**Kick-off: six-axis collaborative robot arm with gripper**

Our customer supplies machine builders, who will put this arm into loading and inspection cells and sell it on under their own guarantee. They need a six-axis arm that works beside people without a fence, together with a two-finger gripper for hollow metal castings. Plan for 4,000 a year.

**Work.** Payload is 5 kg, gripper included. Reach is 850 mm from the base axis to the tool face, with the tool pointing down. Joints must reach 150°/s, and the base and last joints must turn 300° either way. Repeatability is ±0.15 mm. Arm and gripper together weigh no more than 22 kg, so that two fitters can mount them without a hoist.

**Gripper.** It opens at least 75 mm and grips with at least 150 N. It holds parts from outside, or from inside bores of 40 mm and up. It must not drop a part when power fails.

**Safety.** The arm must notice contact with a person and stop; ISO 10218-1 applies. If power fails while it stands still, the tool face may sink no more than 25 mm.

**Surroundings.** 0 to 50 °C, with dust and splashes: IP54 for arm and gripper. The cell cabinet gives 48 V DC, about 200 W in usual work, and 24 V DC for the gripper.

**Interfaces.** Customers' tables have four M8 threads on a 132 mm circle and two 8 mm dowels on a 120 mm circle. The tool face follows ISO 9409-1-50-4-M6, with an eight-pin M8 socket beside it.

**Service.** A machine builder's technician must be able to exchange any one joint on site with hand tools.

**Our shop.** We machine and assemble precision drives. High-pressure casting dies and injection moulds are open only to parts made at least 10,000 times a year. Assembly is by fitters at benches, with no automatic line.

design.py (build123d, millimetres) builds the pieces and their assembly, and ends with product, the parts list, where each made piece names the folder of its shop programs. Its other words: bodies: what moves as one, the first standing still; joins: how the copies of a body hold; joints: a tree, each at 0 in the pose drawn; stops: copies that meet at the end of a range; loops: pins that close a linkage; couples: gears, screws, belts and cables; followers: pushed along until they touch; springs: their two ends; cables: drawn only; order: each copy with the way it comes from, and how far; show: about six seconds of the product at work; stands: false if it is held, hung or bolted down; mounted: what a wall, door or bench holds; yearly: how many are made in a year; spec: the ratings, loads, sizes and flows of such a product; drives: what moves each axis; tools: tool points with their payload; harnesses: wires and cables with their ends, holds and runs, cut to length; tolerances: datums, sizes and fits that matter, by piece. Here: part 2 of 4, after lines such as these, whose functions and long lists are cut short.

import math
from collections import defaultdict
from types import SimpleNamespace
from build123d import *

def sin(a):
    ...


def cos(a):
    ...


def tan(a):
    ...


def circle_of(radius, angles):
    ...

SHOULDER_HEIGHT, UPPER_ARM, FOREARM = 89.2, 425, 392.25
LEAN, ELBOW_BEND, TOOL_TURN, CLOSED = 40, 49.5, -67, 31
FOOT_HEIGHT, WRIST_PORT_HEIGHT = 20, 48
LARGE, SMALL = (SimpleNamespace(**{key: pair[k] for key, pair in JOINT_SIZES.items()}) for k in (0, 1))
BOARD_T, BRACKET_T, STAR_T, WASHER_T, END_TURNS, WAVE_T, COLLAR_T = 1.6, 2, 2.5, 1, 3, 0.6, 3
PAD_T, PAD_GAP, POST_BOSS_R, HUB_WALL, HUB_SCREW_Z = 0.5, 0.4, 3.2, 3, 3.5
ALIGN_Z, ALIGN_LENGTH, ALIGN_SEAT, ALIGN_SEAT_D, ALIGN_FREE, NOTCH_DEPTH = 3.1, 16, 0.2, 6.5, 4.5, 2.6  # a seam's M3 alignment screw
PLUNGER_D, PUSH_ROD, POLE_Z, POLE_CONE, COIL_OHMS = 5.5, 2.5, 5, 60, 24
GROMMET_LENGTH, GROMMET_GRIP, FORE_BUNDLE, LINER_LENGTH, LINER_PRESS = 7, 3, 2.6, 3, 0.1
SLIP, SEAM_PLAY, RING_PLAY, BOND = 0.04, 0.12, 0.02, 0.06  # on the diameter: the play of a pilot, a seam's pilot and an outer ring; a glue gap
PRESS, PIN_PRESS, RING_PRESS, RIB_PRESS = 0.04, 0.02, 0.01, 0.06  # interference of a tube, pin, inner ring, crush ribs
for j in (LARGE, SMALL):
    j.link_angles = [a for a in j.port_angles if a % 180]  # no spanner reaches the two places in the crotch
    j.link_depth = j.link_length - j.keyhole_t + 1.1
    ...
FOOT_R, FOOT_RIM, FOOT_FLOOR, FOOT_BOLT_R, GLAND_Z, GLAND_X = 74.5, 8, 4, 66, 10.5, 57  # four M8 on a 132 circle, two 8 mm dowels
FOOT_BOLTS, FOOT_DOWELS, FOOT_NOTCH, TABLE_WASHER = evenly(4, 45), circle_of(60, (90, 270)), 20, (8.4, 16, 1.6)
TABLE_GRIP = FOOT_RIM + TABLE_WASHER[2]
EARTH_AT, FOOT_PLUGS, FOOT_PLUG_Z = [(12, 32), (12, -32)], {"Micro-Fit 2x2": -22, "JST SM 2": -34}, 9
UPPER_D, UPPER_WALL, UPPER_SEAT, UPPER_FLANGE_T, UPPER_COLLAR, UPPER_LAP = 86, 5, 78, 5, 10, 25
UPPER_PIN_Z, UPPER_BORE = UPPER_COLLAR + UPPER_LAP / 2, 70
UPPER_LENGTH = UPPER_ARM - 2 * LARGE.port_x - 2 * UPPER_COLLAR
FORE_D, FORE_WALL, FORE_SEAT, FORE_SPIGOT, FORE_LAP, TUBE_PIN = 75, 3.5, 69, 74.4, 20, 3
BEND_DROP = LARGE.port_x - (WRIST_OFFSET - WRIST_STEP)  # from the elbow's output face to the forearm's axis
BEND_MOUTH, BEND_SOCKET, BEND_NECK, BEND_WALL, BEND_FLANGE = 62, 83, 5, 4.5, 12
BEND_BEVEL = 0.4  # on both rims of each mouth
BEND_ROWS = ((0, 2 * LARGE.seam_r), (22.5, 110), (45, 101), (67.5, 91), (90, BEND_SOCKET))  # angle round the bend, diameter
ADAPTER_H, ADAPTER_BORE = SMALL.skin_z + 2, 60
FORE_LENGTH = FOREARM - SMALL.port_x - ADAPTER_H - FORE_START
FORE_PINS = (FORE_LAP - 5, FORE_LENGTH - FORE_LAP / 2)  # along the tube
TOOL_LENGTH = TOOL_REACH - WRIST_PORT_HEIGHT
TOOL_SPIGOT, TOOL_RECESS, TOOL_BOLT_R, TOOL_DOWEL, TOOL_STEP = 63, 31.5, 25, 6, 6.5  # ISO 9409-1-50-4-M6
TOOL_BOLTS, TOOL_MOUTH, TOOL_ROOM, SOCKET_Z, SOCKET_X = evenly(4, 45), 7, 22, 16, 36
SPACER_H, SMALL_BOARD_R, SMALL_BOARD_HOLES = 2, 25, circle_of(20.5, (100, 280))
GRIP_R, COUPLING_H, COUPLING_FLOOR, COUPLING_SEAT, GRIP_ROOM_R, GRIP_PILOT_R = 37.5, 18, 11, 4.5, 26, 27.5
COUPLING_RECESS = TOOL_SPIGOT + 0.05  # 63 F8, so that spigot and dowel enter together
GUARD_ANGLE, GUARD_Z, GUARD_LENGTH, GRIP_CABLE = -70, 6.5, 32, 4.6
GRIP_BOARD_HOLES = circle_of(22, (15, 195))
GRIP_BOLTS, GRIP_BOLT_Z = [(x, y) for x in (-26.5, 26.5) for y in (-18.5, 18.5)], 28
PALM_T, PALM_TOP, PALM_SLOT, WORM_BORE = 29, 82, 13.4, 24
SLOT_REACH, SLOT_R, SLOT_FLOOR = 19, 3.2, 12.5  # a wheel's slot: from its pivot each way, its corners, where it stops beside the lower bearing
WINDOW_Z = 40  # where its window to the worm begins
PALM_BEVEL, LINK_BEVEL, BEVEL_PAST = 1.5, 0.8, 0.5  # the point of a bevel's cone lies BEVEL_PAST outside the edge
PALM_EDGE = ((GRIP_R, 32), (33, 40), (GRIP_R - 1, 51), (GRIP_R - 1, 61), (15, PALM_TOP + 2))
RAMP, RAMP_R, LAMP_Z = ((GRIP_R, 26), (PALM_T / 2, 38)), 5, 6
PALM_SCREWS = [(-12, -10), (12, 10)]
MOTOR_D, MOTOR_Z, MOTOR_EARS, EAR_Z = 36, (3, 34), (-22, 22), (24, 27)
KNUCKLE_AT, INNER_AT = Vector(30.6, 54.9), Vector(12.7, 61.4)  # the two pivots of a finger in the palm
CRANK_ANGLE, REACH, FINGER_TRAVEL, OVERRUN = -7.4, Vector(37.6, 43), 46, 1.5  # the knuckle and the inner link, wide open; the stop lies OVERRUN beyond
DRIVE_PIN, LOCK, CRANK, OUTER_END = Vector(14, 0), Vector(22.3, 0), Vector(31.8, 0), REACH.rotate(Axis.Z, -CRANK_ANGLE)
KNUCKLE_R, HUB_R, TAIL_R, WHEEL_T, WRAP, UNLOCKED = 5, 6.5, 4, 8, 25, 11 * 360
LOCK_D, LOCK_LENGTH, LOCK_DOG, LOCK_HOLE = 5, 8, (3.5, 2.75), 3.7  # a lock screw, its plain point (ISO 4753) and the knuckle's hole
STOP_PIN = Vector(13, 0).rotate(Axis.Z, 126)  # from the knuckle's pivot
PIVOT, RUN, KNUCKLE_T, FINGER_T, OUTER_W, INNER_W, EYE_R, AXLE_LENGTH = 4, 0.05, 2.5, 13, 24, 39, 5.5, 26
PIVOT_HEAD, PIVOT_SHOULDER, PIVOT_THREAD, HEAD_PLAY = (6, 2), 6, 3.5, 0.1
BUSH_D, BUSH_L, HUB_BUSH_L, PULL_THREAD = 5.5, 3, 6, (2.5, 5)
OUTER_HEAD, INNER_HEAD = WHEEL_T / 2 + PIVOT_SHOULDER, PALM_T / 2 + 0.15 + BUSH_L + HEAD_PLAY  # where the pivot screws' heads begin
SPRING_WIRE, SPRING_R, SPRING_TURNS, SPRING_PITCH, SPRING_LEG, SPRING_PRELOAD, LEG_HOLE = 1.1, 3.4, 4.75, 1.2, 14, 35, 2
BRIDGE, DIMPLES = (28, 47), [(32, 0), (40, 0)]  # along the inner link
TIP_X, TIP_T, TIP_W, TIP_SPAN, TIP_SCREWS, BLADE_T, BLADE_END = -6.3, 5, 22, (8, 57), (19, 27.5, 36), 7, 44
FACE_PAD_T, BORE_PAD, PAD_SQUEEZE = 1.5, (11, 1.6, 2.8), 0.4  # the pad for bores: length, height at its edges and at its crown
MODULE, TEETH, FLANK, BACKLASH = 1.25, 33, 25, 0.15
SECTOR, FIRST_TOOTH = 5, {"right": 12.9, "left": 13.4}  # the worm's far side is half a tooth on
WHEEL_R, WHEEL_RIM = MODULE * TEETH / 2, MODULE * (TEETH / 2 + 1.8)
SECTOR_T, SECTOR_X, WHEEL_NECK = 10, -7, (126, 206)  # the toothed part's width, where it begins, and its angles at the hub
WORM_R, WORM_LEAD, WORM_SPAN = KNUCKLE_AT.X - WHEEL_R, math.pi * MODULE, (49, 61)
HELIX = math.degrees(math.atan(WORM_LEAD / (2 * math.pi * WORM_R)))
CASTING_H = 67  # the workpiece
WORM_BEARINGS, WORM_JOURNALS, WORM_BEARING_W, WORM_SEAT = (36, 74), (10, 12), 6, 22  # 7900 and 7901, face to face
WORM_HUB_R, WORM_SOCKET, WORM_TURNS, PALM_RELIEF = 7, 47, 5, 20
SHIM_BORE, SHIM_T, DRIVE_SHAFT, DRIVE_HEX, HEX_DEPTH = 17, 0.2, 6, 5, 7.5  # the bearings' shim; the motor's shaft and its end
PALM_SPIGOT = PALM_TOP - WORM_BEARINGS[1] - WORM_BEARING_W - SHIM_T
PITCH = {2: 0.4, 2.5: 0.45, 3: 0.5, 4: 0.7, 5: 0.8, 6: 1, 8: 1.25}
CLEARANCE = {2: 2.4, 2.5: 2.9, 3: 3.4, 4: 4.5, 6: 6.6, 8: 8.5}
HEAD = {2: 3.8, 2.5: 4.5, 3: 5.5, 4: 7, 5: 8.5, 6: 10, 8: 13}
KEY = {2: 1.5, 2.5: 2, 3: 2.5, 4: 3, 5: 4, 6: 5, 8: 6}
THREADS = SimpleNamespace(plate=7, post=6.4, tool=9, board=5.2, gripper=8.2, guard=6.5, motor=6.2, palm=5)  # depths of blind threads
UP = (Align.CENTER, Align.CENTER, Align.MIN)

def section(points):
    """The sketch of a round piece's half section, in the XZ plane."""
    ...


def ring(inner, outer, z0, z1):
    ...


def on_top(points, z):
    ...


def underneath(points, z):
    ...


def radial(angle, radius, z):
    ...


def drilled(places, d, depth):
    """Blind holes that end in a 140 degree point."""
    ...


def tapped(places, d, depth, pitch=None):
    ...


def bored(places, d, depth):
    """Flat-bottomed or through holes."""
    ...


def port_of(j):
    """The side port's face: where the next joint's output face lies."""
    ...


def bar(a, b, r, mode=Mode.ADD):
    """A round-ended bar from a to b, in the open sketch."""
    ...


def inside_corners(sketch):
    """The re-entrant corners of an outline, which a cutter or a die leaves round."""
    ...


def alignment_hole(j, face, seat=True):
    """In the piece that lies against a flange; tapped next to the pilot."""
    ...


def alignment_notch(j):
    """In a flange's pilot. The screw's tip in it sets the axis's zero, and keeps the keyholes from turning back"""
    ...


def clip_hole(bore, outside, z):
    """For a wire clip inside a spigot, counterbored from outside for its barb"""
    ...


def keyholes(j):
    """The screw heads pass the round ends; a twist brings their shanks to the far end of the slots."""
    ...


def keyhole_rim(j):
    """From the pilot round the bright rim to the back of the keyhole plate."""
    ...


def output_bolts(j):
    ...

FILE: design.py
def make_wire_clip(height, bundle):
    """Nylon stand-off with a split, barbed stud; its eye closes round supply and bus together."""
    stud, barb, neck = 1.5, 1.85, height - bundle / 2 - 0.3
    with BuildPart() as clip:
        revolve(section([(0, -BRACKET_T - 1.5), (stud - 0.4, -BRACKET_T - 1.5), (barb, -BRACKET_T), (stud, -BRACKET_T), (stud, 0),
                         (3, 0), (3, 1), (1.4, 2), (1.4, neck), (0, neck)]), Axis.Z)
        Box(1.4, 4, 4, align=(Align.CENTER, Align.CENTER, Align.MAX), mode=Mode.SUBTRACT)
        with BuildSketch(Plane.YZ), Locations((0, height)):
            Circle(bundle / 2 + 1)
            Circle(bundle / 2, mode=Mode.SUBTRACT)
        extrude(amount=1.5, both=True)
    return clip.part


def make_post(height, studs=False):
    """M3 hexagon post, tapped through or with a stud at each end."""
    with BuildPart() as post:
        with BuildSketch():
            RegularPolygon(2.75, 6, major_radius=False, rotation=30)
        extrude(amount=height)
        if studs:
            with Locations((0, 0, -7)):
                Cylinder(1.5, height + 12, align=UP)
        else:
            Hole(1.5)
    return post.part


# ================================================================ foot, tubes, bend, tool flange
def foot_profile():
    j = LARGE
    return [(0, 0), (FOOT_R, 0, 0.5), (FOOT_R, FOOT_RIM - 1), (FOOT_R - 2, FOOT_RIM + 1),
            (j.seam_r + 3, 12.5), (j.seam_r, 15), (j.seam_r, FOOT_HEIGHT),
            (j.pilot_r, FOOT_HEIGHT, 0.4), (j.pilot_r, FOOT_FLOOR), (0, FOOT_FLOOR)]


def foot_notches():
    """Seats for M8 washers (ISO 7089, 16 across)."""
    with BuildSketch() as notches:
        for a in FOOT_BOLTS:
            bar(*circle_of(FOOT_BOLT_R + 1.5, [a]), *circle_of(FOOT_R + 10, [a]), FOOT_NOTCH / 2)
    return notches.sketch


def gland_notch():
    with BuildSketch() as notch, Locations((GLAND_X + 20, 0)):
        RectangleRounded(40, 30, 5.5)
    return notch.sketch


def make_foot():
    j = LARGE
    with BuildPart() as foot:
        revolve(section(foot_profile()), Axis.Z)
        extrude(Pos(0, 0, FOOT_RIM) * foot_notches(), FOOT_HEIGHT, mode=Mode.SUBTRACT)
        extrude(gland_notch(), FOOT_HEIGHT, mode=Mode.SUBTRACT)
        bored(on_top(circle_of(FOOT_BOLT_R, FOOT_BOLTS), FOOT_RIM), CLEARANCE[8], FOOT_RIM)
        drilled(underneath(FOOT_DOWELS, 0), 8, 8)
        tapped(on_top(circle_of(j.link_r, j.link_angles), FOOT_HEIGHT), j.bolt, j.link_depth)
        alignment_hole(j, Pos(0, 0, FOOT_HEIGHT))
        bored([radial(0, GLAND_X, GLAND_Z)], 12, 14)  # M12 x 1.5 for the cable gland
        bored(on_top(EARTH_AT, FOOT_FLOOR), 3, FOOT_FLOOR)
    return foot.part


def upper_flange_profile():
    j, bore, seat = LARGE, UPPER_BORE / 2, UPPER_SEAT / 2 - BOND
    return [(bore, -j.pilot_h, 1), (j.pilot_r - SEAM_PLAY / 2, -j.pilot_h, 0.4),
            (j.pilot_r - SEAM_PLAY / 2, 0), (j.seam_r, 0), (j.seam_r, UPPER_FLANGE_T, 0.6),
            (UPPER_D / 2, UPPER_FLANGE_T), (UPPER_D / 2, UPPER_COLLAR), (seat, UPPER_COLLAR),
            (seat, UPPER_COLLAR + UPPER_LAP, 0.8), (bore, UPPER_COLLAR + UPPER_LAP, 1)]


def make_upper_flange():
    with BuildPart() as flange:
        revolve(section(upper_flange_profile()), Axis.Z)
        fillet(flange.edges().filter_by(GeomType.CIRCLE).filter_by_position(Axis.Z, UPPER_FLANGE_T - 0.01,
                                                                            UPPER_FLANGE_T + 0.01).sort_by(SortBy.RADIUS)[0], 4)
        bored(on_top(circle_of(LARGE.link_r, LARGE.port_angles), UPPER_FLANGE_T), CLEARANCE[4], UPPER_FLANGE_T)
        alignment_notch(LARGE)
        bored([radial(180, UPPER_SEAT / 2, UPPER_PIN_Z)], TUBE_PIN - PIN_PRESS, 6)
        clip_hole(UPPER_BORE, UPPER_SEAT, UPPER_PIN_Z)
    return flange.part


def upper_pins(radius):
    """Along the upper tube, in one line: they set the elbow's axis parallel to the shoulder's"""
    return [radial(180, radius, z) for z in (UPPER_PIN_Z - UPPER_COLLAR, UPPER_LENGTH + UPPER_COLLAR - UPPER_PIN_Z)]


def make_upper_tube():
    with BuildPart() as tube:
        revolve(ring(UPPER_D / 2 - UPPER_WALL, UPPER_D / 2, 0, UPPER_LENGTH), Axis.Z)
        bored(underneath([(0, 0)], 0) + on_top([(0, 0)], UPPER_LENGTH), UPPER_SEAT, UPPER_LAP + 1)
        bored(upper_pins(UPPER_D / 2), TUBE_PIN, 6)
    return tube.part


def bend_body(wall=0.0):
    """Circles fanned about the inside corner, from the elbow's flange to the forearm's socket."""
    wires = []
    for a, d in BEND_ROWS:
        inside = Vector(BEND_MOUTH - (BEND_MOUTH - LARGE.seam_r) * cos(a), 0, -BEND_NECK - (BEND_DROP - BEND_SOCKET / 2 - BEND_NECK) * sin(a))
        across = Vector(cos(a), 0, sin(a))
        thick = wall and wall + 4 * (a / 90) ** 2  # it grows toward the socket, which is bored
        wires.append(Wire.make_circle(d / 2 - thick, Plane(inside - across * d / 2, x_dir=-across, z_dir=(sin(a), 0, -cos(a)))))
    return Solid.make_loft(wires)


def bend_socket():
    return Pos(BEND_MOUTH, 0, -BEND_DROP) * Rot(0, 90, 0)


def bend_skin(stock=0.0):
    with BuildPart() as skin:
        add(bend_body())
        with Locations((0, 0, -BEND_NECK)):
            Cylinder(LARGE.seam_r, BEND_NECK + stock, rotation=(0, 0, 180), align=UP)
    return skin.part


def bend_room():
    """The sand core's shape: it leaves a ring for the screws behind the flange, and one for the forearm's lap and shoulder"""
    with BuildPart() as room:
        add(bend_body(BEND_WALL))
        split(bisect_by=Plane.XY.offset(-BEND_FLANGE), keep=Keep.BOTTOM)
        fillet(room.faces().filter_by(Plane.XY)[0].edges(), 2.5)
        with Locations((0, 0, -BEND_FLANGE)):
            Cylinder(LARGE.pilot_r - 1.5, BEND_FLANGE + 20, align=UP)
        mouth, back = BEND_SOCKET / 2 - BEND_WALL - 3.5, -FORE_LAP - BEND_WALL
        collar = section([(mouth, back, 1.5), (BEND_SOCKET / 2 + 1, back, 2.5), (BEND_SOCKET / 2 + 6, 1), (mouth, 1)])
        add(bend_socket() * Solid.revolve(collar, 360, Axis.Z), mode=Mode.SUBTRACT)
    return room.part


def make_elbow_bend():
    j = LARGE
    with BuildPart() as bend:
        add(bend_skin())
        add(bend_room(), mode=Mode.SUBTRACT)
        bored([Pos()], 2 * j.pilot_r, j.pilot_h + 0.5)
        bored([bend_socket()], FORE_SPIGOT + 2 * BOND, FORE_LAP)
        mouths = bend.faces().filter_by(Plane.XY).sort_by(Axis.Z)[-1], bend.faces().filter_by(Plane.YZ).sort_by(Axis.X)[-1]
        chamfer([edge for mouth in mouths for edge in mouth.edges()], BEND_BEVEL)
        alignment_hole(j, Rot(0, 0, 180))
        tapped(on_top(circle_of(j.link_r, j.link_angles), 0), j.bolt, j.link_depth)
        bored([bend_socket() * radial(90, BEND_SOCKET / 2 + 3, FORE_PINS[0] - FORE_LAP)], TUBE_PIN - PIN_PRESS, 12)
    return bend.part


def forearm_pins(radius):
    return [radial(a, radius, z) for a, z in zip((90, 180), FORE_PINS)]


def forearm_tube_profile():
    """Turned to size where it enters the bend, and bored for the adapter"""
    r, bore, spigot, seat, lap = FORE_D / 2, FORE_D / 2 - FORE_WALL, FORE_SPIGOT / 2, FORE_SEAT / 2, FORE_LENGTH - FORE_LAP - 1
    return [(bore, 0), (spigot, 0, 0.6), (spigot, FORE_LAP), (r, FORE_LAP + 0.5), (r, FORE_LENGTH), (seat, FORE_LENGTH), (seat, lap), (bore, lap)]


def make_forearm_tube():
    with BuildPart() as tube:
        revolve(section(forearm_tube_profile()), Axis.Z)
        bored(forearm_pins(FORE_D / 2), TUBE_PIN, 6)
    return tube.part


def wrist_adapter_profile():
    j, bore, seat, end = SMALL, 22, FORE_SEAT / 2 - BOND, ADAPTER_H + FORE_LAP
    return [(bore, -j.pilot_h, 0.8), *keyhole_rim(j), (j.pilot_r, j.keyhole_t),
            (j.pilot_r, j.nose_z + 0.2), (j.nose_r, j.nose_z + 0.2), (j.nose_r, j.skin_z),
            (j.seam_r, j.skin_z), (j.seam_r, ADAPTER_H), (seat, ADAPTER_H), (seat, end, 0.8),
            (ADAPTER_BORE / 2, end), (ADAPTER_BORE / 2, ADAPTER_H + 3), (bore, ADAPTER_H + 3, 0.8)]


def adapter_pin():
    return radial(180, FORE_D / 2, ADAPTER_H + FORE_LENGTH - FORE_PINS[1])


def make_wrist_adapter():
    """Ends the forearm in a keyhole plate like a joint's, with a groove for the screw heads."""
    with BuildPart() as adapter:
        revolve(section(wrist_adapter_profile()), Axis.Z)
        extrude(keyholes(SMALL), SMALL.keyhole_t, mode=Mode.SUBTRACT)
        alignment_notch(SMALL)
        bored([adapter_pin()], TUBE_PIN - PIN_PRESS, 10)
        clip_hole(ADAPTER_BORE, FORE_SEAT, adapter_pin().position.Z)
    return adapter.part


def tool_flange_profile():
    j, step, spigot = SMALL, TOOL_LENGTH - TOOL_STEP, (TOOL_SPIGOT - SLIP) / 2
    return [(0, TOOL_ROOM), (j.pilot_r, TOOL_ROOM), (j.pilot_r, 0, 0.4), (j.seam_r, 0, 0.3),
            (j.seam_r, step, 2), (spigot, step), (spigot, TOOL_LENGTH, 0.8),
            (TOOL_RECESS / 2, TOOL_LENGTH, 0.5), (TOOL_RECESS / 2, step), (0, step)]


def make_tool_flange():
    j = SMALL
    with BuildPart() as flange:
        revolve(section(tool_flange_profile()), Axis.Z)
        tapped(on_top(circle_of(TOOL_BOLT_R, TOOL_BOLTS), TOOL_LENGTH), 6, THREADS.tool)
        drilled(on_top([(TOOL_BOLT_R, 0)], TOOL_LENGTH), TOOL_DOWEL, 7)
        with Locations(*underneath(circle_of(TOOL_BOLT_R, [0, *TOOL_BOLTS]), TOOL_LENGTH)):
            Cone(TOOL_MOUTH / 2, 0, TOOL_MOUTH / 2, align=UP, mode=Mode.SUBTRACT)
        tapped(underneath(circle_of(j.link_r, j.link_angles), 0), j.bolt, j.link_depth)
        alignment_hole(j, Rot(0, 180, 0), seat=False)  # for a flush set screw
        tapped(underneath(SMALL_BOARD_HOLES, TOOL_ROOM), 2, THREADS.board)
        with Locations((SOCKET_X + 2, 0, SOCKET_Z)):
            Box(4, 30, 14, mode=Mode.SUBTRACT)
        bored([radial(0, SOCKET_X, SOCKET_Z)], 8, 11)  # M8 x 1 for the tool socket
    return flange.part


def make_round_board(holes):
    with BuildPart() as board:
        Cylinder(SMALL_BOARD_R, BOARD_T, align=UP)
        bored(on_top(holes, BOARD_T), 2.2, BOARD_T)
    return board.part


def make_tool_board():
    return make_round_board([(x, -y) for x, y in SMALL_BOARD_HOLES])  # it faces the joint


def make_tool_socket():
    """M8 round connector with eight pins (IEC 61076-2-104), under its screw cap."""
    with BuildPart() as socket:
        revolve(section([(0, -7), (4, -7), (4, 0), (5.5, 0), (5.5, 1.5), (4, 1.5), (4, 3), (4.8, 3), (4.8, 10, 1.2), (0, 10)]), Axis.Z)
    return socket.part


def make_gland():
    with BuildPart() as gland:
        revolve(section([(3.5, -8), (6, -8), (6, 5.5), (8.35, 5.5), (8.35, 16), (6, 22), (3.5, 22)]), Axis.Z)
        with BuildSketch():
            RegularPolygon(7.5, 6, major_radius=False)
            Circle(3.5, mode=Mode.SUBTRACT)
        extrude(amount=3.5)
    return gland.part


# ================================================================ gripper
def coupling_profile():
    """z = 0 lies on the tool face; the recess takes the 63 spigot of ISO 9409-1."""
    pilot = GRIP_PILOT_R - SLIP / 2
    return [(0, 0), (COUPLING_RECESS / 2, 0), (COUPLING_RECESS / 2, -3, 0.4), (GRIP_R, -3, 0.6),
            (GRIP_R, COUPLING_H, 0.3), (pilot, COUPLING_H), (pilot, COUPLING_H + 2, 0.4),
            (GRIP_ROOM_R, COUPLING_H + 2), (GRIP_ROOM_R, COUPLING_FLOOR), (18, COUPLING_FLOOR), (18, 2), (0, 2)]


def make_coupling():
    screws = circle_of(TOOL_BOLT_R, TOOL_BOLTS)
    with BuildPart() as coupling:
        revolve(section(coupling_profile()), Axis.Z)
        bored(underneath(screws, COUPLING_SEAT), HEAD[6] + 0.5, COUPLING_H)
        bored(underneath(screws, 0), CLEARANCE[6], COUPLING_SEAT)
        drilled(underneath([(TOOL_BOLT_R, 0)], 0), TOOL_DOWEL - PIN_PRESS, 6)
        tapped(on_top([(y, x) for x, y in GRIP_BOLTS], COUPLING_H), 4, THREADS.gripper)
        tapped(on_top(GRIP_BOARD_HOLES, COUPLING_FLOOR), 2, THREADS.board)
        bored([radial(GUARD_ANGLE, GRIP_R, GUARD_Z)], 10, 1)
        tapped([radial(GUARD_ANGLE, GRIP_R - 1, GUARD_Z)], 8, THREADS.guard, 1)
        bored([radial(GUARD_ANGLE, GRIP_R, GUARD_Z)], 5.5, 21)
    return coupling.part


def make_cable_guard():
    """M8 gland with a liner for the bore behind it, and a coiled spring against kinks."""
    coils = [p for z in range(6, GUARD_LENGTH, 2) for p in ((3, z), (3.5, z + 1))]
    with BuildPart() as guard:
        revolve(section([(GRIP_CABLE / 2, -19), (2.7, -19), (2.7, -5), (4, -5), (4, 0), (4.8, 0),
                         (4.8, 5), *coils, (3, GUARD_LENGTH), (GRIP_CABLE / 2, GUARD_LENGTH)]), Axis.Z)
    return guard.part


def gripper_body_profile():
    low, seat, bore = WORM_BEARINGS[0], (WORM_SEAT + RING_PLAY) / 2, (WORM_BORE + RING_PLAY) / 2
    return [(GRIP_PILOT_R, 0, 0.3), (GRIP_R, 0, 0.3), (GRIP_R, PALM_TOP), (bore, PALM_TOP, 0.3),
            (bore, low + WORM_BEARING_W), (seat, low + WORM_BEARING_W, 0.3), (seat, low),
            (8, low), (8, MOTOR_Z[1] + 0.3), (MOTOR_D / 2, MOTOR_Z[1] + 0.3), (MOTOR_D / 2, EAR_Z[1], 0.4),
            (GRIP_ROOM_R, EAR_Z[1]), (GRIP_ROOM_R, 2.3), (GRIP_PILOT_R, 2.3)]


def palm_waste():
    """What is cut from one edge of the palm, seen square to its face."""
    with BuildSketch() as waste:
        Polygon((GRIP_R + 4.5, 24), (60, 24), (60, PALM_TOP + 2), *PALM_EDGE[:0:-1], align=None)
        fillet([v for v in waste.vertices() if 35 < v.Y < 70], 7)
    return waste.sketch


def palm_rim():
    """The bevelled stretch of the palm's edge, from its top to where the ramp begins."""
    return Wire([edge for edge in palm_waste().edges() if edge.center().X < GRIP_R and RAMP[1][1] + RAMP_R < edge.center().Y < PALM_TOP])


def palm_bevels():
    """What is cut from the two corners of one edge of the palm; each bevel runs out in a cone."""
    rim, depth, cuts = palm_rim(), PALM_BEVEL + BEVEL_PAST, []
    out = (rim % 1).rotate(Axis.Z, 90)
    for up in (Vector(0, 0, 1), Vector(0, 0, -1)):
        tip = rim @ 1 + out * BEVEL_PAST + up * (PALM_T / 2 - depth)
        wedge = Face(Wire.make_polygon([tip, tip + up * (depth + 0.5), tip + (up - out) * (depth + 0.5)]))
        cuts += [Solid.sweep(wedge, rim), Solid.revolve(wedge, 120, Axis(tip, (0, 0, 1)))]
    return [Plane.XZ * cut for cut in cuts]


def ramp_waste():
    """What is cut from one face of the palm, seen along the palm: (y, z)."""
    (y0, z0), (y1, z1) = RAMP
    with BuildSketch() as waste:
        Polygon((y1, z1), (2 * y0 - y1, 2 * z0 - z1), (2 * y0 - y1, PALM_TOP + 1), (y1, PALM_TOP + 1), align=None)
        fillet(waste.vertices().sort_by_distance((y1, z1))[0], RAMP_R)
    return waste.sketch


def wheel_slots():
    """A wheel's slot and its window to the worm: outline (y, z) and floor (x) of each."""
    top = KNUCKLE_AT.Y + SLOT_REACH
    return [(Pos(0, (low + top) / 2) * RectangleRounded(PALM_SLOT, top - low, SLOT_R), floor)
            for low, floor in ((KNUCKLE_AT.Y - SLOT_REACH, SLOT_FLOOR), (WINDOW_Z, 0))]


def palm_places(points, y):
    """For both fingers, on the face of the palm that y is on."""
    return [Pos(side * p.X, y, p.Y) * Rot(-math.copysign(90, y), 0, 0) for side in (1, -1) for p in points]


def make_gripper_body():
    slots = wheel_slots()
    with BuildPart() as body:
        revolve(section(gripper_body_profile()), Axis.Z)
        for side in (Rot(0, 0, 0), Rot(0, 0, 180)):
            extrude(side * (Plane.YZ * ramp_waste()), GRIP_R + 1, both=True, mode=Mode.SUBTRACT)
            extrude(side * (Plane.XZ * palm_waste()), GRIP_R, both=True, mode=Mode.SUBTRACT)
            for outline, floor in slots:
                extrude(side * (Plane.YZ.offset(floor) * outline), GRIP_R, mode=Mode.SUBTRACT)
        add([side * bevel for bevel in palm_bevels() for side in (Rot(0, 0, 0), Rot(0, 0, 180))], mode=Mode.SUBTRACT)
        drilled(palm_places([KNUCKLE_AT, KNUCKLE_AT + STOP_PIN], PALM_T / 2), PIVOT - PIN_PRESS, AXLE_LENGTH + 0.8)  # from the back
        for side in (1, -1):
            seats = palm_places([INNER_AT], side * (INNER_HEAD - PIVOT_SHOULDER))
            bored([at * Pos(0, 0, PIVOT_SHOULDER) for at in seats], PIVOT, PIVOT_SHOULDER)
            bored(seats, 3, PIVOT_SHOULDER)
        bored(underneath(GRIP_BOLTS, 0), CLEARANCE[4], GRIP_BOLT_Z)
        bored(underneath(GRIP_BOLTS, GRIP_BOLT_Z), HEAD[4] + 0.5, 20)
        tapped(underneath([(x, 0) for x in MOTOR_EARS], EAR_Z[1]), 3, THREADS.motor)
        tapped(on_top(PALM_SCREWS, PALM_TOP), 3, THREADS.palm)
        bored([radial(-90, GRIP_R, LAMP_Z)], 3, 13)
    return body.part


def palm_plate_outline():
    with BuildSketch() as outline:
        RectangleRounded(33, PALM_T, 4)
    return outline.sketch


def make_palm_plate():
    """Closes the worm's bore, and through a shim holds both its bearings without play; z = 0 lies on the palm."""
    low, spigot = -PALM_SPIGOT, WORM_BORE / 2 - SLIP
    with BuildPart() as plate:
        extrude(palm_plate_outline(), 4)
        chamfer(plate.edges().group_by(Axis.Z)[-1], LINK_BEVEL)
        revolve(section([(PALM_RELIEF / 2, 0), (PALM_RELIEF / 2, low), (spigot, low, 0.3), (spigot, 0)]), Axis.Z)
        with Locations(*on_top(PALM_SCREWS, 4)):
            CounterSinkHole(CLEARANCE[3] / 2, 3.36, 4, 90)
    return plate.part


def make_angular_ring(bore, outside, inner):
    """One ring of an angular contact bearing; z = 0 is the side toward the worm, where the inner ring has its shoulder"""
    race, edge = (bore + outside) / 4 - 1.1 + (0 if inner else RUN / 5), (bore if inner else outside) / 2
    with BuildPart() as part:
        revolve(section([(edge, 0), (race + 0.8, 0), (race - 0.8, WORM_BEARING_W), (edge, WORM_BEARING_W)]), Axis.Z)
        revolve(ring(race - 1.1, race + 1.2, WORM_BEARING_W - 0.3, WORM_BEARING_W), Axis.Z, mode=Mode.SUBTRACT)  # its seal lies back
    return part.part


def worm_profile(stock=0.0):
    (low, high), (z0, z1), tip = WORM_BEARINGS, WORM_SPAN, WORM_R + MODULE
    lower, upper = ((d + RING_PRESS) / 2 + stock for d in WORM_JOURNALS)
    hub, end, hole = low + WORM_BEARING_W, high + WORM_BEARING_W, DRIVE_HEX / 2
    return [(0, WORM_SOCKET + hole * tan(20)), (hole, WORM_SOCKET), (hole, low, 0.6), (lower, low, 0.3 + stock),
            (lower, hub), (WORM_HUB_R, hub), (WORM_HUB_R, z0), (tip, z0, 1), (tip, z1, 1),
            (7.5, z1), (7.5, high), (upper, high), (upper, end, 0.3 + stock), (0, end)]


def worm_gap():
    """Half widths of the thread's gap at its root and just outside its tip, and the height at which a gap starts on +x, below the thread."""
    half = math.pi * MODULE / 4 + BACKLASH / 2
    start = KNUCKLE_AT.Y - ((FIRST_TOOTH["right"] + (CLOSED + CRANK_ANGLE - 180) * TEETH / 360) % 1 + 2) * WORM_LEAD
    return half - 1.25 * MODULE * tan(FLANK), half + 1.25 * MODULE * tan(FLANK), start


def make_worm():
    """One start, right-handed, hardened and greased; its lead angle of 3.6 degrees locks it at rest.
    The motor's hexagon slides in its socket, so that its thrust (1210 N at most) stays in its own bearings"""
    root, mouth, start = worm_gap()
    deep, out = WORM_R - 1.25 * MODULE, WORM_R + 1.25 * MODULE
    groove = Solid.sweep(section([(deep, -root), (out, -mouth), (out, mouth), (deep, root)]),
                         Edge.make_helix(WORM_LEAD, WORM_LEAD, WORM_R), is_frenet=True)
    with BuildPart() as worm:
        revolve(Rot(0, 0, 45) * section(worm_profile()), Axis.Z)
        for turn in range(WORM_TURNS):
            add(Pos(0, 0, start + turn * WORM_LEAD) * groove, mode=Mode.SUBTRACT)
        with BuildSketch(Plane.XY.offset(WORM_BEARINGS[0])):
            RegularPolygon((DRIVE_HEX + RUN) / 2, 6, major_radius=False)
        extrude(amount=HEX_DEPTH, mode=Mode.SUBTRACT)
    return worm.part


def tooth_gaps(side):
    return [(FIRST_TOOTH[side] + k - 0.5) * 360 / TEETH for k in range(SECTOR + 1)]


def wheel_blank(side):
    """A sector on a broad neck about the knuckle's pivot, with a seat for the stop pin, a hub for the seals,
    and a tail for the pin that drives the knuckle."""
    gaps, play = tooth_gaps(side), 0.1
    seat = STOP_PIN.rotate(Axis.Z, OVERRUN - CRANK_ANGLE - math.degrees(play / STOP_PIN.length))
    with BuildSketch() as blank:
        Circle(WHEEL_RIM)
        edges = [circle_of(HUB_R, WHEEL_NECK), *(circle_of(r, (gaps[0], gaps[-1])) for r in (WHEEL_R - 2 * MODULE, 2 * WHEEL_R))]
        Polygon(*[first for first, _ in edges], *[last for _, last in edges[::-1]], align=None, mode=Mode.INTERSECT)
        Circle(HUB_R)
        bar((0, 0), DRIVE_PIN, TAIL_R)
        fillet(inside_corners(blank), 1.6)
        bar(seat, seat.rotate(Axis.Z, -6), PIVOT / 2 + play, Mode.SUBTRACT)
    return blank.sketch


def throat(z):
    """How far the worm's flanks fall back, so far from the wheel's middle."""
    return WORM_R - math.sqrt(WORM_R**2 - z**2)


def tooth_gap(shift):
    """The room between two involute teeth, about +x."""
    base, involute = WHEEL_R * cos(FLANK), lambda a: math.tan(a) - a
    radii = [WHEEL_R + shift + MODULE * k for k in (-1.25, -0.6, 0, 0.6, 1.2)]
    half = (math.pi * MODULE / 2 + BACKLASH - 2 * shift * tan(FLANK)) / (2 * WHEEL_R)
    angles = [half + involute(math.acos(min(base / r, 1))) - involute(math.radians(FLANK)) for r in radii]
    flanks = [[(r * math.cos(a), side * r * math.sin(a)) for r, a in zip(radii, angles)] for side in (1, -1)]
    with BuildSketch() as gap:
        with BuildLine():
            for flank in flanks:
                Spline(*flank)
            for end in (0, -1):
                Line(flanks[0][end], flanks[1][end])
        make_face()
    return gap.face()


def make_worm_wheel(side):
    """Its teeth are hollowed to the worm and touch it along a line. At the strongest grip one tooth has 115 MPa at its root,
    and 230 if one finger takes it all"""
    reach = SECTOR_T / 2 + 0.5
    gap = Solid.make_loft([Pos(0, 0, z) * Rot(0, 0, math.degrees(z * tan(HELIX) / WHEEL_R)) * tooth_gap(throat(z)).outer_wire()
                           for z in (-reach, -reach / 2, 0, reach / 2, reach)])
    with BuildPart() as wheel:
        extrude(wheel_blank(side), SECTOR_T / 2, both=True)
        with Locations(*both_faces(Pos(SECTOR_X, 0), WHEEL_T / 2)):  # the seats of the knuckles
            Box(2 * WHEEL_R, 2 * WHEEL_R, SECTOR_T, align=(Align.MIN, Align.CENTER, Align.MIN), mode=Mode.SUBTRACT)
        Torus(WHEEL_R + MODULE + WORM_R, WORM_R, mode=Mode.SUBTRACT)
        add([Rot(0, 0, a) * gap for a in tooth_gaps(side)], mode=Mode.SUBTRACT)
        pin_holes([DRIVE_PIN], [Vector()], BUSH_D)
    return wheel.part


def pin_holes(tight, running, bore):
    for points, d in ((tight, PIVOT - PIN_PRESS), (running, bore)):
        if points:
            bored([Pos(p.X, p.Y, INNER_W) for p in points], d, 2 * INNER_W)


def head_seats(at, width, head):
    """Counterbores for the two screws of a pivot."""
    bored(on_top([(at.X, at.Y)], width / 2) + underneath([(at.X, at.Y)], -width / 2), PIVOT_HEAD[0] + 0.5, width / 2 - head + HEAD_PLAY)


def knuckle_outline():
    """The outer link's web rests on its upper edge while the tips are parallel, and on the slope of its nose when they have wrapped."""
    r, end = KNUCKLE_R, CRANK.X + 5.8
    ridge = Vector(CRANK.X + r * tan(WRAP / 2), r)
    nose = Vector(end, r - (end - ridge.X) * tan(WRAP))
    with BuildSketch() as outline:
        Polygon((0, -r), (end, -r), nose, ridge, (0, r), align=None)
        for corner, radius in ((ridge, 2 * r), (nose, 1.5), ((end, -r), 5.5)):
            fillet(outline.vertices().sort_by_distance(corner)[0], radius)
        Circle(HUB_R)
        fillet(inside_corners(outline), 1.6)
    return outline.sketch


def knuckle_holes():
    return [(Vector(), BUSH_D), (DRIVE_PIN, PIVOT - PIN_PRESS), (LOCK, LOCK_HOLE), (CRANK, PIVOT)]


def make_knuckle():
    with BuildPart() as knuckle:
        extrude(knuckle_outline(), KNUCKLE_T)
        for at, d in knuckle_holes():
            pin_holes([], [at], d)
    return knuckle.part


def outer_link_outline():
    heel = LOCK.X - 6
    with BuildSketch() as outline:
        bar(LOCK, CRANK, 6)
        bar(CRANK, OUTER_END, 6)
        Polygon((heel, 0), CRANK, CRANK + (0, 21), (heel, 7), align=None)
        fillet(inside_corners(outline), 8.2)
        fillet(outline.vertices().sort_by_distance((heel, 7))[0], 4)
    return outline.sketch


def outer_link_web():
    """From and to, along y: between the fork for the knuckles and the fork for the finger."""
    return KNUCKLE_R, OUTER_END.Y - 11.5


def spring_legs():
    """Half the height of the finger spring's coil, and the slope of the leg that lies under the wheel's tail."""
    slope = math.degrees(math.asin((SPRING_R + TAIL_R + SPRING_WIRE / 2) / (CRANK - DRIVE_PIN).length))
    return (SPRING_TURNS + slope / 360) * SPRING_PITCH / 2, slope


def spring_hole():
    return Pos(CRANK.X - SPRING_R + (LEG_HOLE - SPRING_WIRE) / 2, KNUCKLE_R, -spring_legs()[0]) * Rot(90, 0, 0)


def make_outer_link():
    """Sprung against the knuckles, so that the tips close parallel until a part meets the inner link or the finger's root; then they wrap round it."""
    with BuildPart() as link:
        extrude(outer_link_outline(), OUTER_W / 2, both=True)
        chamfer(link.faces().filter_by(Plane.XY).edges(), LINK_BEVEL)
        with Locations((CRANK.X, outer_link_web()[0] - 15), (CRANK.X, outer_link_web()[1] + 15)):
            Box(60, 30, PALM_SLOT, mode=Mode.SUBTRACT)
        pin_holes([OUTER_END], [CRANK], BUSH_D)
        head_seats(CRANK, OUTER_W, OUTER_HEAD)
        pin_holes([], [LOCK], LOCK_D)
        drilled([spring_hole()], LEG_HOLE, SPRING_LEG - KNUCKLE_R + 0.5)
    return link.part


def spring_tips():
    """Where each leg leaves the coil, and where it ends."""
    half, slope = spring_legs()
    reach = (CRANK - DRIVE_PIN).length * cos(slope) + 1
    return [(Vector(-SPRING_R, 0, -half), Vector(-SPRING_R, SPRING_LEG, -half)),
            (Vector(0, SPRING_R, half).rotate(Axis.Z, slope), Vector(-reach, SPRING_R, half).rotate(Axis.Z, slope))]


def make_finger_spring():
    """Torsion spring round the outer link's pivot, 90 to 150 N mm; its coils are a plain ring"""
    half, r = spring_legs()[0], SPRING_WIRE / 2 + 0.02
    with BuildPart() as spring:
        revolve(ring(SPRING_R - r, SPRING_R + r, -half - r, half + r), Axis.Z)
        for start, end in spring_tips():
            with BuildSketch(Plane(start, z_dir=end - start)):
                Circle(SPRING_WIRE / 2)
            extrude(amount=(end - start).length)
    return spring.part


def make_gear_seal():
    """Closes a wheel's slot on one side of the knuckle's hub, which it wipes, and keeps the worm's grease in"""
    with BuildPart() as seal:
        with BuildSketch():
            Polygon((-0.3, 5), (-5.7, SLOT_REACH), (-8.2, SLOT_REACH), (-1.3, 5), align=None)
            Circle(HUB_R, mode=Mode.SUBTRACT)
        extrude(amount=PALM_SLOT, both=True)
        with BuildSketch(Plane.YZ):
            RectangleRounded(2 * SLOT_REACH, PALM_SLOT, SLOT_R)
        extrude(amount=-SLOT_REACH, mode=Mode.INTERSECT)
    return seal.part


def inner_link_outline():
    with BuildSketch() as outline:
        bar((0, 0), (REACH.length, 0), EYE_R)
    return outline.sketch

def inner_link_forks():
    """Seen along y: the fork round the palm, and the fork round the finger."""
    with BuildSketch() as forks:
        with Locations((BRIDGE[0] - 25, 0)):
            RectangleRounded(50, PALM_T + 0.3, 3.2)
        with Locations((BRIDGE[1] + 15, 0)):
            RectangleRounded(30, PALM_SLOT, 3.2)
    return forks.sketch


def make_inner_link():
    with BuildPart() as link:
        extrude(inner_link_outline(), INNER_W / 2, both=True)
        chamfer(link.faces().filter_by(Plane.XY).edges(), LINK_BEVEL)
        extrude(Plane.XZ * inner_link_forks(), EYE_R, both=True, mode=Mode.SUBTRACT)
        pin_holes([Vector(REACH.length, 0)], [Vector()], BUSH_D)
        head_seats(Vector(), INNER_W, INNER_HEAD)
        drilled(on_top(DIMPLES, INNER_W / 2) + underneath(DIMPLES, -INNER_W / 2), 3, 4)
    return link.part


def finger_outline():
    back = TIP_X + TIP_T
    with BuildSketch() as outline:
        bar((0, 0), KNUCKLE_AT - INNER_AT, 5)
        Polygon((back, 0), (11, 0), (back + BLADE_T, 13), (back + BLADE_T, BLADE_END), (back, BLADE_END), align=None)
        fillet(inside_corners(outline), 3.2)
    return outline.sketch


def tip_screws(x):
    return [Pos(x, y, 0) * Rot(0, 90, 0) for y in TIP_SCREWS]


def make_finger():
    """At the strongest grip the blade has 120 MPa beside its first screw, and 240 if one finger takes it all."""
    with BuildPart() as finger:
        extrude(finger_outline(), FINGER_T / 2, both=True)
        pin_holes([], [Vector(), KNUCKLE_AT - INNER_AT], BUSH_D)
        bored(tip_screws(TIP_X + TIP_T + BLADE_T), CLEARANCE[3], BLADE_T)
    return finger.part


def jaw_section():
    """(z, x): the back is bevelled down to the finger's width, so that only its pad meets a bore."""
    half = [(TIP_W / 2, TIP_X), (TIP_W / 2, TIP_X + 1.5), (FINGER_T / 2, TIP_X + TIP_T)]
    return half + [(-z, x) for z, x in half[::-1]]


def make_finger_jaw():
    """Long jaws, which grip from outside or spread in a bore."""
    with BuildPart() as jaw:
        with BuildSketch(Plane.ZX.offset(TIP_SPAN[0])):
            Polygon(*jaw_section(), align=None)
        extrude(amount=TIP_SPAN[1] - TIP_SPAN[0])
        bored(tip_screws(TIP_X + TIP_T), 3, TIP_T)
    return jaw.part


def make_finger_pad():
    """Covers the jaw's whole face."""
    with BuildPart() as pad:
        with BuildSketch():
            RectangleRounded(TIP_W, TIP_SPAN[1] - TIP_SPAN[0], 1)
        extrude(amount=FACE_PAD_T)
    return pad.part


def bore_pad_section():
    _, edge, crown = BORE_PAD
    with BuildSketch() as profile:
        with BuildLine():
            Polyline((-FINGER_T / 2, edge), (-FINGER_T / 2, 0), (FINGER_T / 2, 0), (FINGER_T / 2, edge))
            ThreePointArc((FINGER_T / 2, edge), (0, crown), (-FINGER_T / 2, edge))
        make_face()
    return profile.sketch


def make_bore_pad():
    with BuildPart() as pad:
        extrude(Plane.XZ * bore_pad_section(), BORE_PAD[0] / 2, both=True)
    return pad.part


def make_gripper_board():
    """Notched so that a key reaches the coupling's screws with the board in place"""
    with BuildPart() as board:
        add(make_round_board(GRIP_BOARD_HOLES))
        bored(on_top(circle_of(TOOL_BOLT_R, TOOL_BOLTS), BOARD_T), 7, BOARD_T)
    return board.part


def make_gear_motor():
    """Its gear ring is the pilot"""
    ears = [(x, 0) for x in MOTOR_EARS]
    with BuildPart() as motor:
        with Locations((0, 0, MOTOR_Z[0])):
            Cylinder((MOTOR_D - SLIP) / 2, MOTOR_Z[1] - MOTOR_Z[0], align=UP)
        with BuildSketch(Plane.XY.offset(EAR_Z[0])):
            bar(*ears, 3.5)
        extrude(amount=EAR_Z[1] - EAR_Z[0])
        bored(on_top(ears, EAR_Z[1]), CLEARANCE[3], 4)
        bored([Pos(0, 0, MOTOR_Z[1])], DRIVE_SHAFT + RUN, 8)
    return motor.part


def make_gear_motor_shaft():
    with BuildPart() as shaft:
        with Locations((0, 0, MOTOR_Z[1] - 7.9)):
            Cylinder(DRIVE_SHAFT / 2, 8.9, align=UP)
        with BuildSketch(Plane.XY.offset(WORM_BEARINGS[0] - 1)):
            RegularPolygon(DRIVE_HEX / 2, 6, major_radius=False)
        extrude(amount=HEX_DEPTH + 0.5)
    return shaft.part


def jaw_spread():
    """The radius of the bore in which the outer pads of both jaws are squeezed, as drawn."""
    return (INNER_AT + REACH.rotate(Axis.Z, CLOSED)).X + TIP_X + TIP_T + BORE_PAD[2] - PAD_SQUEEZE


def make_tap_casting():
    """The workpiece: the brass body of a basin tap. z = 0 is the mouth of its neck."""
    rows = ((0, 53, 52), (12, 55, 53), (21, 64, 54), (28, 86, 54), (35, 134, 52), (42, 157, 54), (52, 164, 56), (CASTING_H, 164, 56))
    with BuildPart() as casting:
        for wall, first, mode in ((0, 0, Mode.ADD), (4, 2, Mode.SUBTRACT)):
            for z, long, wide in rows[first:]:
                with BuildSketch(Plane.XY.offset(z + wall)):
                    SlotOverall(long - 2 * wall, wide - 2 * wall)
            loft(ruled=True, mode=mode)
        bored(underneath([(0, 0)], 0), 2 * jaw_spread(), 28)
    return casting.part


# ================================================================ screws and pins
def make_screw(standard, d, length):
    tip = [(0, -length), (d / 2, -length, 0.12 * d)]
    head, top, key = {"ISO4762": ([(d / 2, 0), (HEAD[d] / 2, 0), (HEAD[d] / 2, d, 0.09 * d)], d, KEY[d]),
                      "ISO7380": ([(d / 2, 0), (0.95 * d, 0), (0.95 * d, 0.08 * d), (0.75 * d, 0.36 * d), (0.42 * d, 0.55 * d)], 0.55 * d, 0.65 * d),
                      "ISO10642": ([(d / 2, -0.62 * d), (1.12 * d, 0)], 0, 0.65 * d),
                      "ISO4026": ([(d / 2, 0)], 0, d / 2),
                      "ISO4017": ([(d / 2, 0)], 0, 0)}[standard]
    with BuildPart() as screw:
        revolve(section([*tip, *head, (0, top)]), Axis.Z)
        with BuildSketch(Plane.XY.offset(top)):
            RegularPolygon((key or HEAD[d]) / 2, 6, major_radius=False)
        extrude(amount=-0.4 * d, mode=Mode.SUBTRACT) if key else extrude(amount=0.68 * d)
    return screw.part


def make_table_bolt():
    """It goes on into the table's thread; here it ends at the table's face"""
    with BuildPart() as bolt:
        add(make_screw("ISO4762", 8, 2 * TABLE_GRIP))
        split(bisect_by=Plane.XY.offset(-TABLE_GRIP))
    return bolt.part


def make_lock_screw():
    """Its head is drawn tight on the outer link, and only its plain point stands in the knuckle. At the strongest grip each of a finger's two
    carries 600 N, which bends the point with 215 MPa."""
    with BuildPart() as screw:
        add(make_screw("ISO7380", LOCK_D, LOCK_LENGTH))
        revolve(ring(LOCK_DOG[0] / 2, LOCK_D, -LOCK_LENGTH, LOCK_DOG[1] - LOCK_LENGTH), Axis.Z, mode=Mode.SUBTRACT)
        chamfer(screw.edges().sort_by(Axis.Z)[0], 0.2)
    return screw.part


def make_pivot_screw():
    """Low-head shoulder screw with an M3 thread."""
    (head, high), r, end = PIVOT_HEAD, (PIVOT - RING_PLAY) / 2, -PIVOT_SHOULDER - PIVOT_THREAD
    with BuildPart() as screw:
        revolve(section([(0, end), (1.5, end, 0.3), (1.5, -PIVOT_SHOULDER), (r, -PIVOT_SHOULDER), (r, 0), (head / 2, 0),
                         (head / 2, high, 0.3), (0, high)]), Axis.Z)
        with BuildSketch(Plane.XY.offset(high)):
            RegularPolygon(KEY[3] / 2, 6, major_radius=False)
        extrude(amount=-0.75 * high, mode=Mode.SUBTRACT)
    return screw.part


def make_pin(d, length):
    with BuildPart() as pin:
        revolve(section([(0, 0), (d / 2, 0, 0.3), (d / 2, length, 0.3), (0, length)]), Axis.Z)
    return pin.part


def make_pull_pin():
    """A screw in its end draws it out of its blind hole"""
    with BuildPart() as pin:
        add(make_pin(PIVOT, AXLE_LENGTH))
        tapped(underneath([(0, 0)], 0), *PULL_THREAD)
    return pin.part


# ================================================================ where the joints and links lie
AXES = ["base", "shoulder", "elbow", "wrist 1", "wrist 2", "wrist 3"]
LINKS = ["foot", "base link", "upper arm", "forearm", "wrist 1 link", "wrist 2 link", "tool"]
FLIP = Rot(180, 0, 0)
FOOT = Rot(0, 0, 90)
BASE = Pos(0, 0, FOOT_HEIGHT) * Rot(0, 0, 180)
SHOULDER = BASE * port_of(LARGE) * Rot(0, 0, -LEAN)
ELBOW = SHOULDER * Pos(UPPER_ARM, 0, 0) * Rot(0, 0, 180)
BEND = ELBOW * Rot(0, 0, 180 - ELBOW_BEND)
FORE_TUBE = BEND * bend_socket() * Pos(0, 0, -FORE_LAP)
WRIST_1 = BEND * Pos(FOREARM, 0, SMALL.port_z - BEND_DROP) * Rot(0, 180, 0)
WRIST_2 = WRIST_1 * Rot(0, 0, 90 - LEAN - ELBOW_BEND) * port_of(SMALL).inverse()
WRIST_3 = WRIST_2 * Rot(0, 0, -90) * port_of(SMALL).inverse()
TOOL = WRIST_3 * Rot(0, 0, 180 + TOOL_TURN) * FLIP
COUPLING = TOOL * Pos(0, 0, TOOL_LENGTH)
GRIPPER = COUPLING * Pos(0, 0, COUPLING_H) * Rot(0, 0, 90)

pieces, places, bodies = {}, defaultdict(list), {link: [] for link in LINKS}
joins, joints, couples, followers, drives, stops, springs, loops, order = ([] for _ in range(9))


def point(frame, x=0, y=0, z=0):
    return [round(v, 4) for v in (frame * Pos(x, y, z)).position]


def way(frame, x=0, y=0, z=1):
    return [round(v, 6) for v in (frame * Pos(x, y, z)).position - frame.position]


def both_faces(frame, z):
    return [frame * Pos(0, 0, z), frame * FLIP * Pos(0, 0, z)]


def copies(piece, body, spots):
    """Enters copies of a piece on a body, and gives their names."""
    names = [f"{piece}-{len(places[piece]) + k + 1}" for k in range(len(spots))]
    places[piece] += spots
    bodies.setdefault(body, []).extend(names)
    return names


def copy(piece, body, spot):
    return copies(piece, body, [spot])[0]


def put(names, toward=None, travel=40, **more):
    """A step of the order of assembly."""
    return {"put": [names] if isinstance(names, str) else names, **({"from": toward, "travel": travel} if toward else {}), **more}


def made(name, material, finish, **more):
    pieces[name] = {"folder": name.lower().replace(" ", "_"), "material": material, "finish": finish, **more}


def bought(name, what, finish=None, material=None, grams=None, **more):
    pieces[name] = {"bought": what, **({"finish": finish, "material": material, "grams": grams} if finish else {}), **more}


def thread(d, start, end, male=False, pitch=None):
    return {"male": male, "d": d, "pitch": pitch or PITCH[d], "from": list(start), "to": list(end)}


# ================================================================ the list of pieces
WROUGHT, STRONG = "aluminium 6061-T6", "aluminium 7075-T6"
BRIGHT, GREY, BLUE, BLACK = "aluminium", "#77787a paint", "#a6cde8 plastic", "#17171a anodised"
for j, gear_grams, motor_grams in ((LARGE, (85, 155, 160, 315, 330), (340, 125)), (SMALL, (32, 44, 30, 112, 135), (80, 32))):
    n = j.name
    made(f"{n} housing", "aluminium A380", GREY)
    made(f"{n} cap", "PP", BLUE)
    made(f"{n} gasket", "foam", "black rubber")  # self-adhesive EPDM sponge
    made(f"{n} slide ring", "PTFE", "light grey plastic", flexible=True)
    made(f"{n} band", "rubber NBR", "black rubber")
    made(f"{n} output flange", *(("alloy steel 42CrMo4", "nickel") if j is LARGE else (STRONG, BRIGHT)))
    made(f"{n} cable tube", WROUGHT, BLACK)
    made(f"{n} tube liner", "acetal (POM)", "white plastic")
    made(f"{n} motor shaft", "steel C45", "steel")
    made(f"{n} cooling plate", WROUGHT, BRIGHT)
    made(f"{n} brake star", "alloy steel 42CrMo4", "blackened steel")
    made(f"{n} friction washer", "phosphor bronze", "bronze")
    made(f"{n} thermal pad", "silicone", "grey rubber")
    made(f"{n} drive board", "FR4", "#1d2b4a plastic")
    made(f"{n} encoder bracket", "aluminium 5052-H32", BRIGHT)
    # Gears, motors, encoders and lip seals are made to order, so their lengths and hole circles are not a catalogue's
    series = "SHG" if j is LARGE else "SHF"  # SHG is the high-torque version, of the same size
    gear = f"strain wave reducer size {j.gear_size}, ratio 100, hollow hat type with crossed roller bearing ({series}-{j.gear_size}-100 type)"
    for part, grams in zip(("flexspline", "circular spline", "wave generator", "crossed roller inner ring", "crossed roller outer ring"), gear_grams):
        bought(f"{n} {part}", gear, "steel", "steel", grams)
    pieces[f"{n} crossed roller inner ring"]["threads"] = [thread(j.bolt, (x, y, j.inner_z), (x, y, j.inner_z + 9)) for x, y in output_bolts(j)]
    motor = f"frameless synchronous motor {2 * j.stator_r} x {j.stack}, 48 V, {j.motor_torque} N m, {j.torque_constant} N m/A"
    bought(f"{n} stator", motor, "copper", "steel", motor_grams[0])
    bought(f"{n} rotor", motor, "steel", "steel", motor_grams[1])
    bought(f"{n} shaft seal", f"lip seal {j.shaft_d} x {j.seal_d} x {j.seal_w} NBR", "black rubber", "rubber NBR", j.seal_w)
    bought(f"{n} front seal", f"lip seal {j.journal} x {j.front_seal_d} x {j.front_seal_w} NBR", "black rubber", "rubber NBR", j.journal / 8)
    bought(f"{n} output O-ring", f"ORING {j.spline_ring}x{j.cord}")
    bought(f"{n} housing O-ring", f"ORING {j.hat_ring}x{j.cord}")
    bought(f"{n} key", f"parallel key DIN 6885 A {j.key} x {j.key} x {j.key_length}", "steel", "steel", j.key**2 * j.key_length / 140)
    bought(f"{n} output seal", f"lip seal {2 * j.spline_r:g} x {2 * j.output_seal_r:g} x 3 NBR", "black rubber", "rubber NBR", j.seal_w)
    for part in ("inner ring", "outer ring"):
        bought(f"{n} shaft bearing {part}", f"BEARING {j.bearing}")
        bought(f"{n} tube bearing {part}", f"flanged ball bearing {j.tube_bearing} {j.tube_d} x {j.tube_bearing_d} x 4",
               "steel", "steel", j.tube_d / 8)
    bought(f"{n} wave spring", f"wave spring washer for a {j.bearing_d} mm bearing, 1.6 high when free",
           "blackened steel", "spring steel", j.bearing_d / 50, flexible=True)
    bought(f"{n} disc spring", f"disc spring {j.washer_d - 0.4:g} x {j.tail_d + 0.3:g} x {j.disc_spring[0]}, {j.disc_spring[1]} high when free"
           + (", or up to 0.7 thick, picked by the brake's slip" if j is LARGE else ""),
           "blackened steel", "spring steel", j.washer_d * j.disc_spring[0] / 9, flexible=True)
    bought(f"{n} circlip", f"circlip DIN 471 {j.tail_d} x {j.circlip_t}", "blackened steel", "spring steel", j.tail_d / 16, flexible=True)
    bought(f"{n} motor encoder disc", f"optical encoder disc {2 * j.disc_r:g} on a hub, bore {j.tail_d}", "chrome", "aluminium", j.disc_r / 4,
           threads=[thread(2, (j.flats / 2 + HUB_WALL, 0, j.disc_screw_z), (j.tail_d / 2, 0, j.disc_screw_z))])
    bought(f"{n} output encoder ring", f"absolute magnetic encoder ring {j.tube_d} x {2 * j.magnet_r:g} on a hub",
           "dark grey plastic", "steel", j.magnet_r / 2,
           threads=[thread(2, (j.tube_d / 2 + HUB_WALL, 0, HUB_SCREW_Z), (j.tube_d / 2, 0, HUB_SCREW_Z))])
    bought(f"{n} board post", f"hexagon standoff M3 x {j.post_h}, male-male", "nickel", "steel", 2,
           threads=[thread(3, (0, 0, 0), (0, 0, -7), True), thread(3, (0, 0, j.post_h), (0, 0, j.post_h + 5), True)])
    for h in j.cap_posts:
        bought(f"Cap post {h}", f"hexagon standoff M3 x {h}, tapped through", "nickel", "steel", 0.15 * h, threads=[thread(3, (0, 0, h), (0, 0, 0))])

for n, j, bundle in (("Large", LARGE, LARGE.bundle), ("Forearm", LARGE, FORE_BUNDLE), ("Small", SMALL, SMALL.bundle)):
    bought(f"{n} wire clip", f"snap-in nylon stand-off cable clip, {j.clip_h} high, for a {bundle} bundle", "white plastic", "PA6", 0.4)
    bought(f"{n} grommet", f"slit strain relief grommet for a {j.tube_bore} bore and a {bundle} bundle",
           "black rubber", "rubber NBR", j.tube_bore / 14)
made("Brake pin", "steel C45", "blackened steel")
made("Brake guide", "phosphor bronze", "bronze")
made("Brake spring", "spring steel", "steel")
SOLENOID_NAME = f"open-frame push solenoid with conical pole, {COIL_OHMS} ohm, 6 V 1.5 W without end, 12 V at 25% duty, 2.5 mm stroke"
bought("Brake solenoid", SOLENOID_NAME, "#2451b5 paint", "steel", 10)
bought("Brake plunger", SOLENOID_NAME, "steel", "steel", 3)
bought("Motor encoder reader", "reflective optical encoder chip, 3.3 V", "black plastic", "plastic", 0.1)
bought("Output encoder reader", "absolute magnetic encoder read head, 3.3 V, SPI, with lead", "black plastic", "plastic", 2)
for name in ("Foot", "Upper flange", "Tool flange", "Palm plate", "Finger jaw"):
    made(name, WROUGHT, BRIGHT)
for name in ("Upper tube", "Forearm tube"):
    made(name, "aluminium 6063-T6", BRIGHT)
for name in ("Coupling", "Gripper body", "Outer link", "Inner link"):
    made(name, WROUGHT, BLACK)
made("Finger", STRONG, BLACK)
made("Wrist adapter", STRONG, BRIGHT)
made("Elbow bend", "aluminium A356", GREY)
made("Tool board", "FR4", "green plastic")
made("Gripper board", "FR4", "green plastic")
made("Finger pad", "silicone", "#d9dad6 rubber")
made("Bore pad", "silicone", "#d9dad6 rubber")
made("Gear seal", "rubber NBR", "black rubber")
made("Finger spring", "spring steel", "steel")
made("Worm", "steel C45", "steel")
made("Worm wheel", "phosphor bronze", "bronze")
made("Left worm wheel", "phosphor bronze", "bronze")
made("Knuckle", "stainless steel 420", "stainless steel")
bought("Cable gland", "GLAND M12")
bought("Tool socket", "M8 panel connector, 8 pins, 30 V 1.5 A, with leads and cap",
       "nickel", "brass", 8, threads=[thread(8, (0, 0, 0), (0, 0, -7), True, 1)])
bought("Cable guard", "cable gland M8 with spring guard", "nickel", "brass", 7, threads=[thread(8, (0, 0, 0), (0, 0, -5), True, 1)])
bought("Light pipe", "ribbed press-in light pipe 3 x 12", "#5b6cff plastic", "PC", 0.1)
GEAR_MOTOR = ("flat brushless motor 36 mm with Hall sensors as encoder and a 10:1 planetary gear in its stator, "
              "24 V 20 W, 1.2 ohm, 530 rpm, 0.36 N m at 1.2 A (1.8 N m at 5 A, stalled), hexagon shaft end")
bought("Gripper motor", GEAR_MOTOR, "steel", "steel", 132)
bought("Gripper motor shaft", GEAR_MOTOR, "steel", "steel", 3)
for part in ("inner ring", "outer ring"):  # they may carry 1440 and 1710 N along the axis
    bought(f"Lower worm bearing {part}", "angular contact ball bearing 7900, 10 x 22 x 6, 25 degrees, sealed", "steel", "steel", 4.5)
    bought(f"Upper worm bearing {part}", "angular contact ball bearing 7901, 12 x 24 x 6, 25 degrees, sealed", "steel", "steel", 5.5)
bought("Worm shim", f"shim ring DIN 988 {SHIM_BORE} x {WORM_BORE} x {SHIM_T}, picked to take up the end play", "steel", "steel", 0.35)
bought("Finger lock screw", f"button head screw M{LOCK_D} x {LOCK_LENGTH}, 10.9, with long dog point and thread lock", "blackened steel", "steel", 1.8,
       threads=[thread(LOCK_D, (0, 0, 0), (0, 0, LOCK_DOG[1] - LOCK_LENGTH), True)])
bought("Pin 4x26", f"hardened pull dowel {PIVOT} x {AXLE_LENGTH}, tapped M{PULL_THREAD[0]}", "steel", "steel", 2.4,
       threads=[thread(PULL_THREAD[0], (0, 0, 0), (0, 0, PULL_THREAD[1]))])
bought("Pivot bush", f"wrapped plain bush {PIVOT} x {BUSH_D} x {BUSH_L}, PTFE lined", "bronze", "bronze", 0.25)
bought("Knuckle bush", f"wrapped plain bush {PIVOT} x {BUSH_D} x {HUB_BUSH_L}, PTFE lined", "bronze", "bronze", 0.5)
bought("Pivot screw", f"low-head shoulder screw {PIVOT} x {PIVOT_SHOULDER}, M3, with thread lock", "stainless steel", "steel", 1.2,
       threads=[thread(3, (0, 0, -PIVOT_SHOULDER), (0, 0, -PIVOT_SHOULDER - PIVOT_THREAD), True)])
bought("Pivot spacer", f"round standoff 5 x {WHEEL_T}, tapped through M3", "nickel", "steel", 0.8, threads=[thread(3, (0, 0, WHEEL_T), (0, 0, 0))])
bought("Tap casting", "brass tap casting (the workpiece)", "brass", "brass", 800, prop=True)
SCREWS = {"Large link screw": ("ISO4017", 4, LARGE.link_length), "Small link screw": ("ISO4017", 3, SMALL.link_length),
          "Screw M4x25": ("ISO4762", 4, 25), "Screw M3x20": ("ISO4762", 3, 20), "Screw M3x10": ("ISO4762", 3, 10), "Screw M2x8": ("ISO4762", 2, 8),
          "Screw M4x12": ("ISO4762", 4, 12), "Thread-locked screw M6x12": ("ISO4762", 6, 12),
          "Screw M4x35": ("ISO4762", 4, 35), "Button screw M3x5": ("ISO7380", 3, 5),
          "Button screw M3x12": ("ISO7380", 3, 12), "Earth screw": ("ISO7380", 3, 4),
          "Palm screw": ("ISO10642", 3, 8), "Screw M2x6": ("ISO4762", 2, 6),
          "Alignment screw": ("ISO4762", 3, ALIGN_LENGTH), "Thread-locked alignment screw": ("ISO4026", 3, ALIGN_LENGTH),
          "Screw M3x8": ("ISO4762", 3, 8), "Thread-locked hub screw": ("ISO4026", 2, HUB_WALL)}
PINS = {"Forearm pin": (TUBE_PIN, 8), "Upper arm pin": (TUBE_PIN, 8), "Tool dowel": (TOOL_DOWEL, 10), "Pin 4x12": (PIVOT, 12),
        "Pin 4x24": (PIVOT, 24), "Pin 4x40": (PIVOT, 40)}
for name, (standard, d, length) in SCREWS.items():
    bought(name, f"{standard} M{d}x{length}")
for name in ("Screw M4x12", "Button screw M3x5", "Alignment screw", "Large link screw", "Small link screw"):
    pieces[name]["finish"] = "zinc steel"
bought("Table bolt", "socket head cap screw M8, 8.8, as long as the table needs", "zinc steel", "steel", 11,
       threads=[thread(8, (0, 0, 0), (0, 0, -TABLE_GRIP), True)])
bought("Table washer", "ISO7089 M8")
for name, (d, length) in PINS.items():
    bought(name, f"ISO2338 {d}x{length}")


# ================================================================ one joint
def seam(j, body, frame):
    """Once a seam's screws are tight, the split slide ring is opened round it."""
    slide, band = copy(f"{j.name} slide ring", body, frame), copy(f"{j.name} band", body, frame)
    joins.append([band, slide, "press"])
    return [put(slide, in_place="opened"), put(band, in_place="opened")]
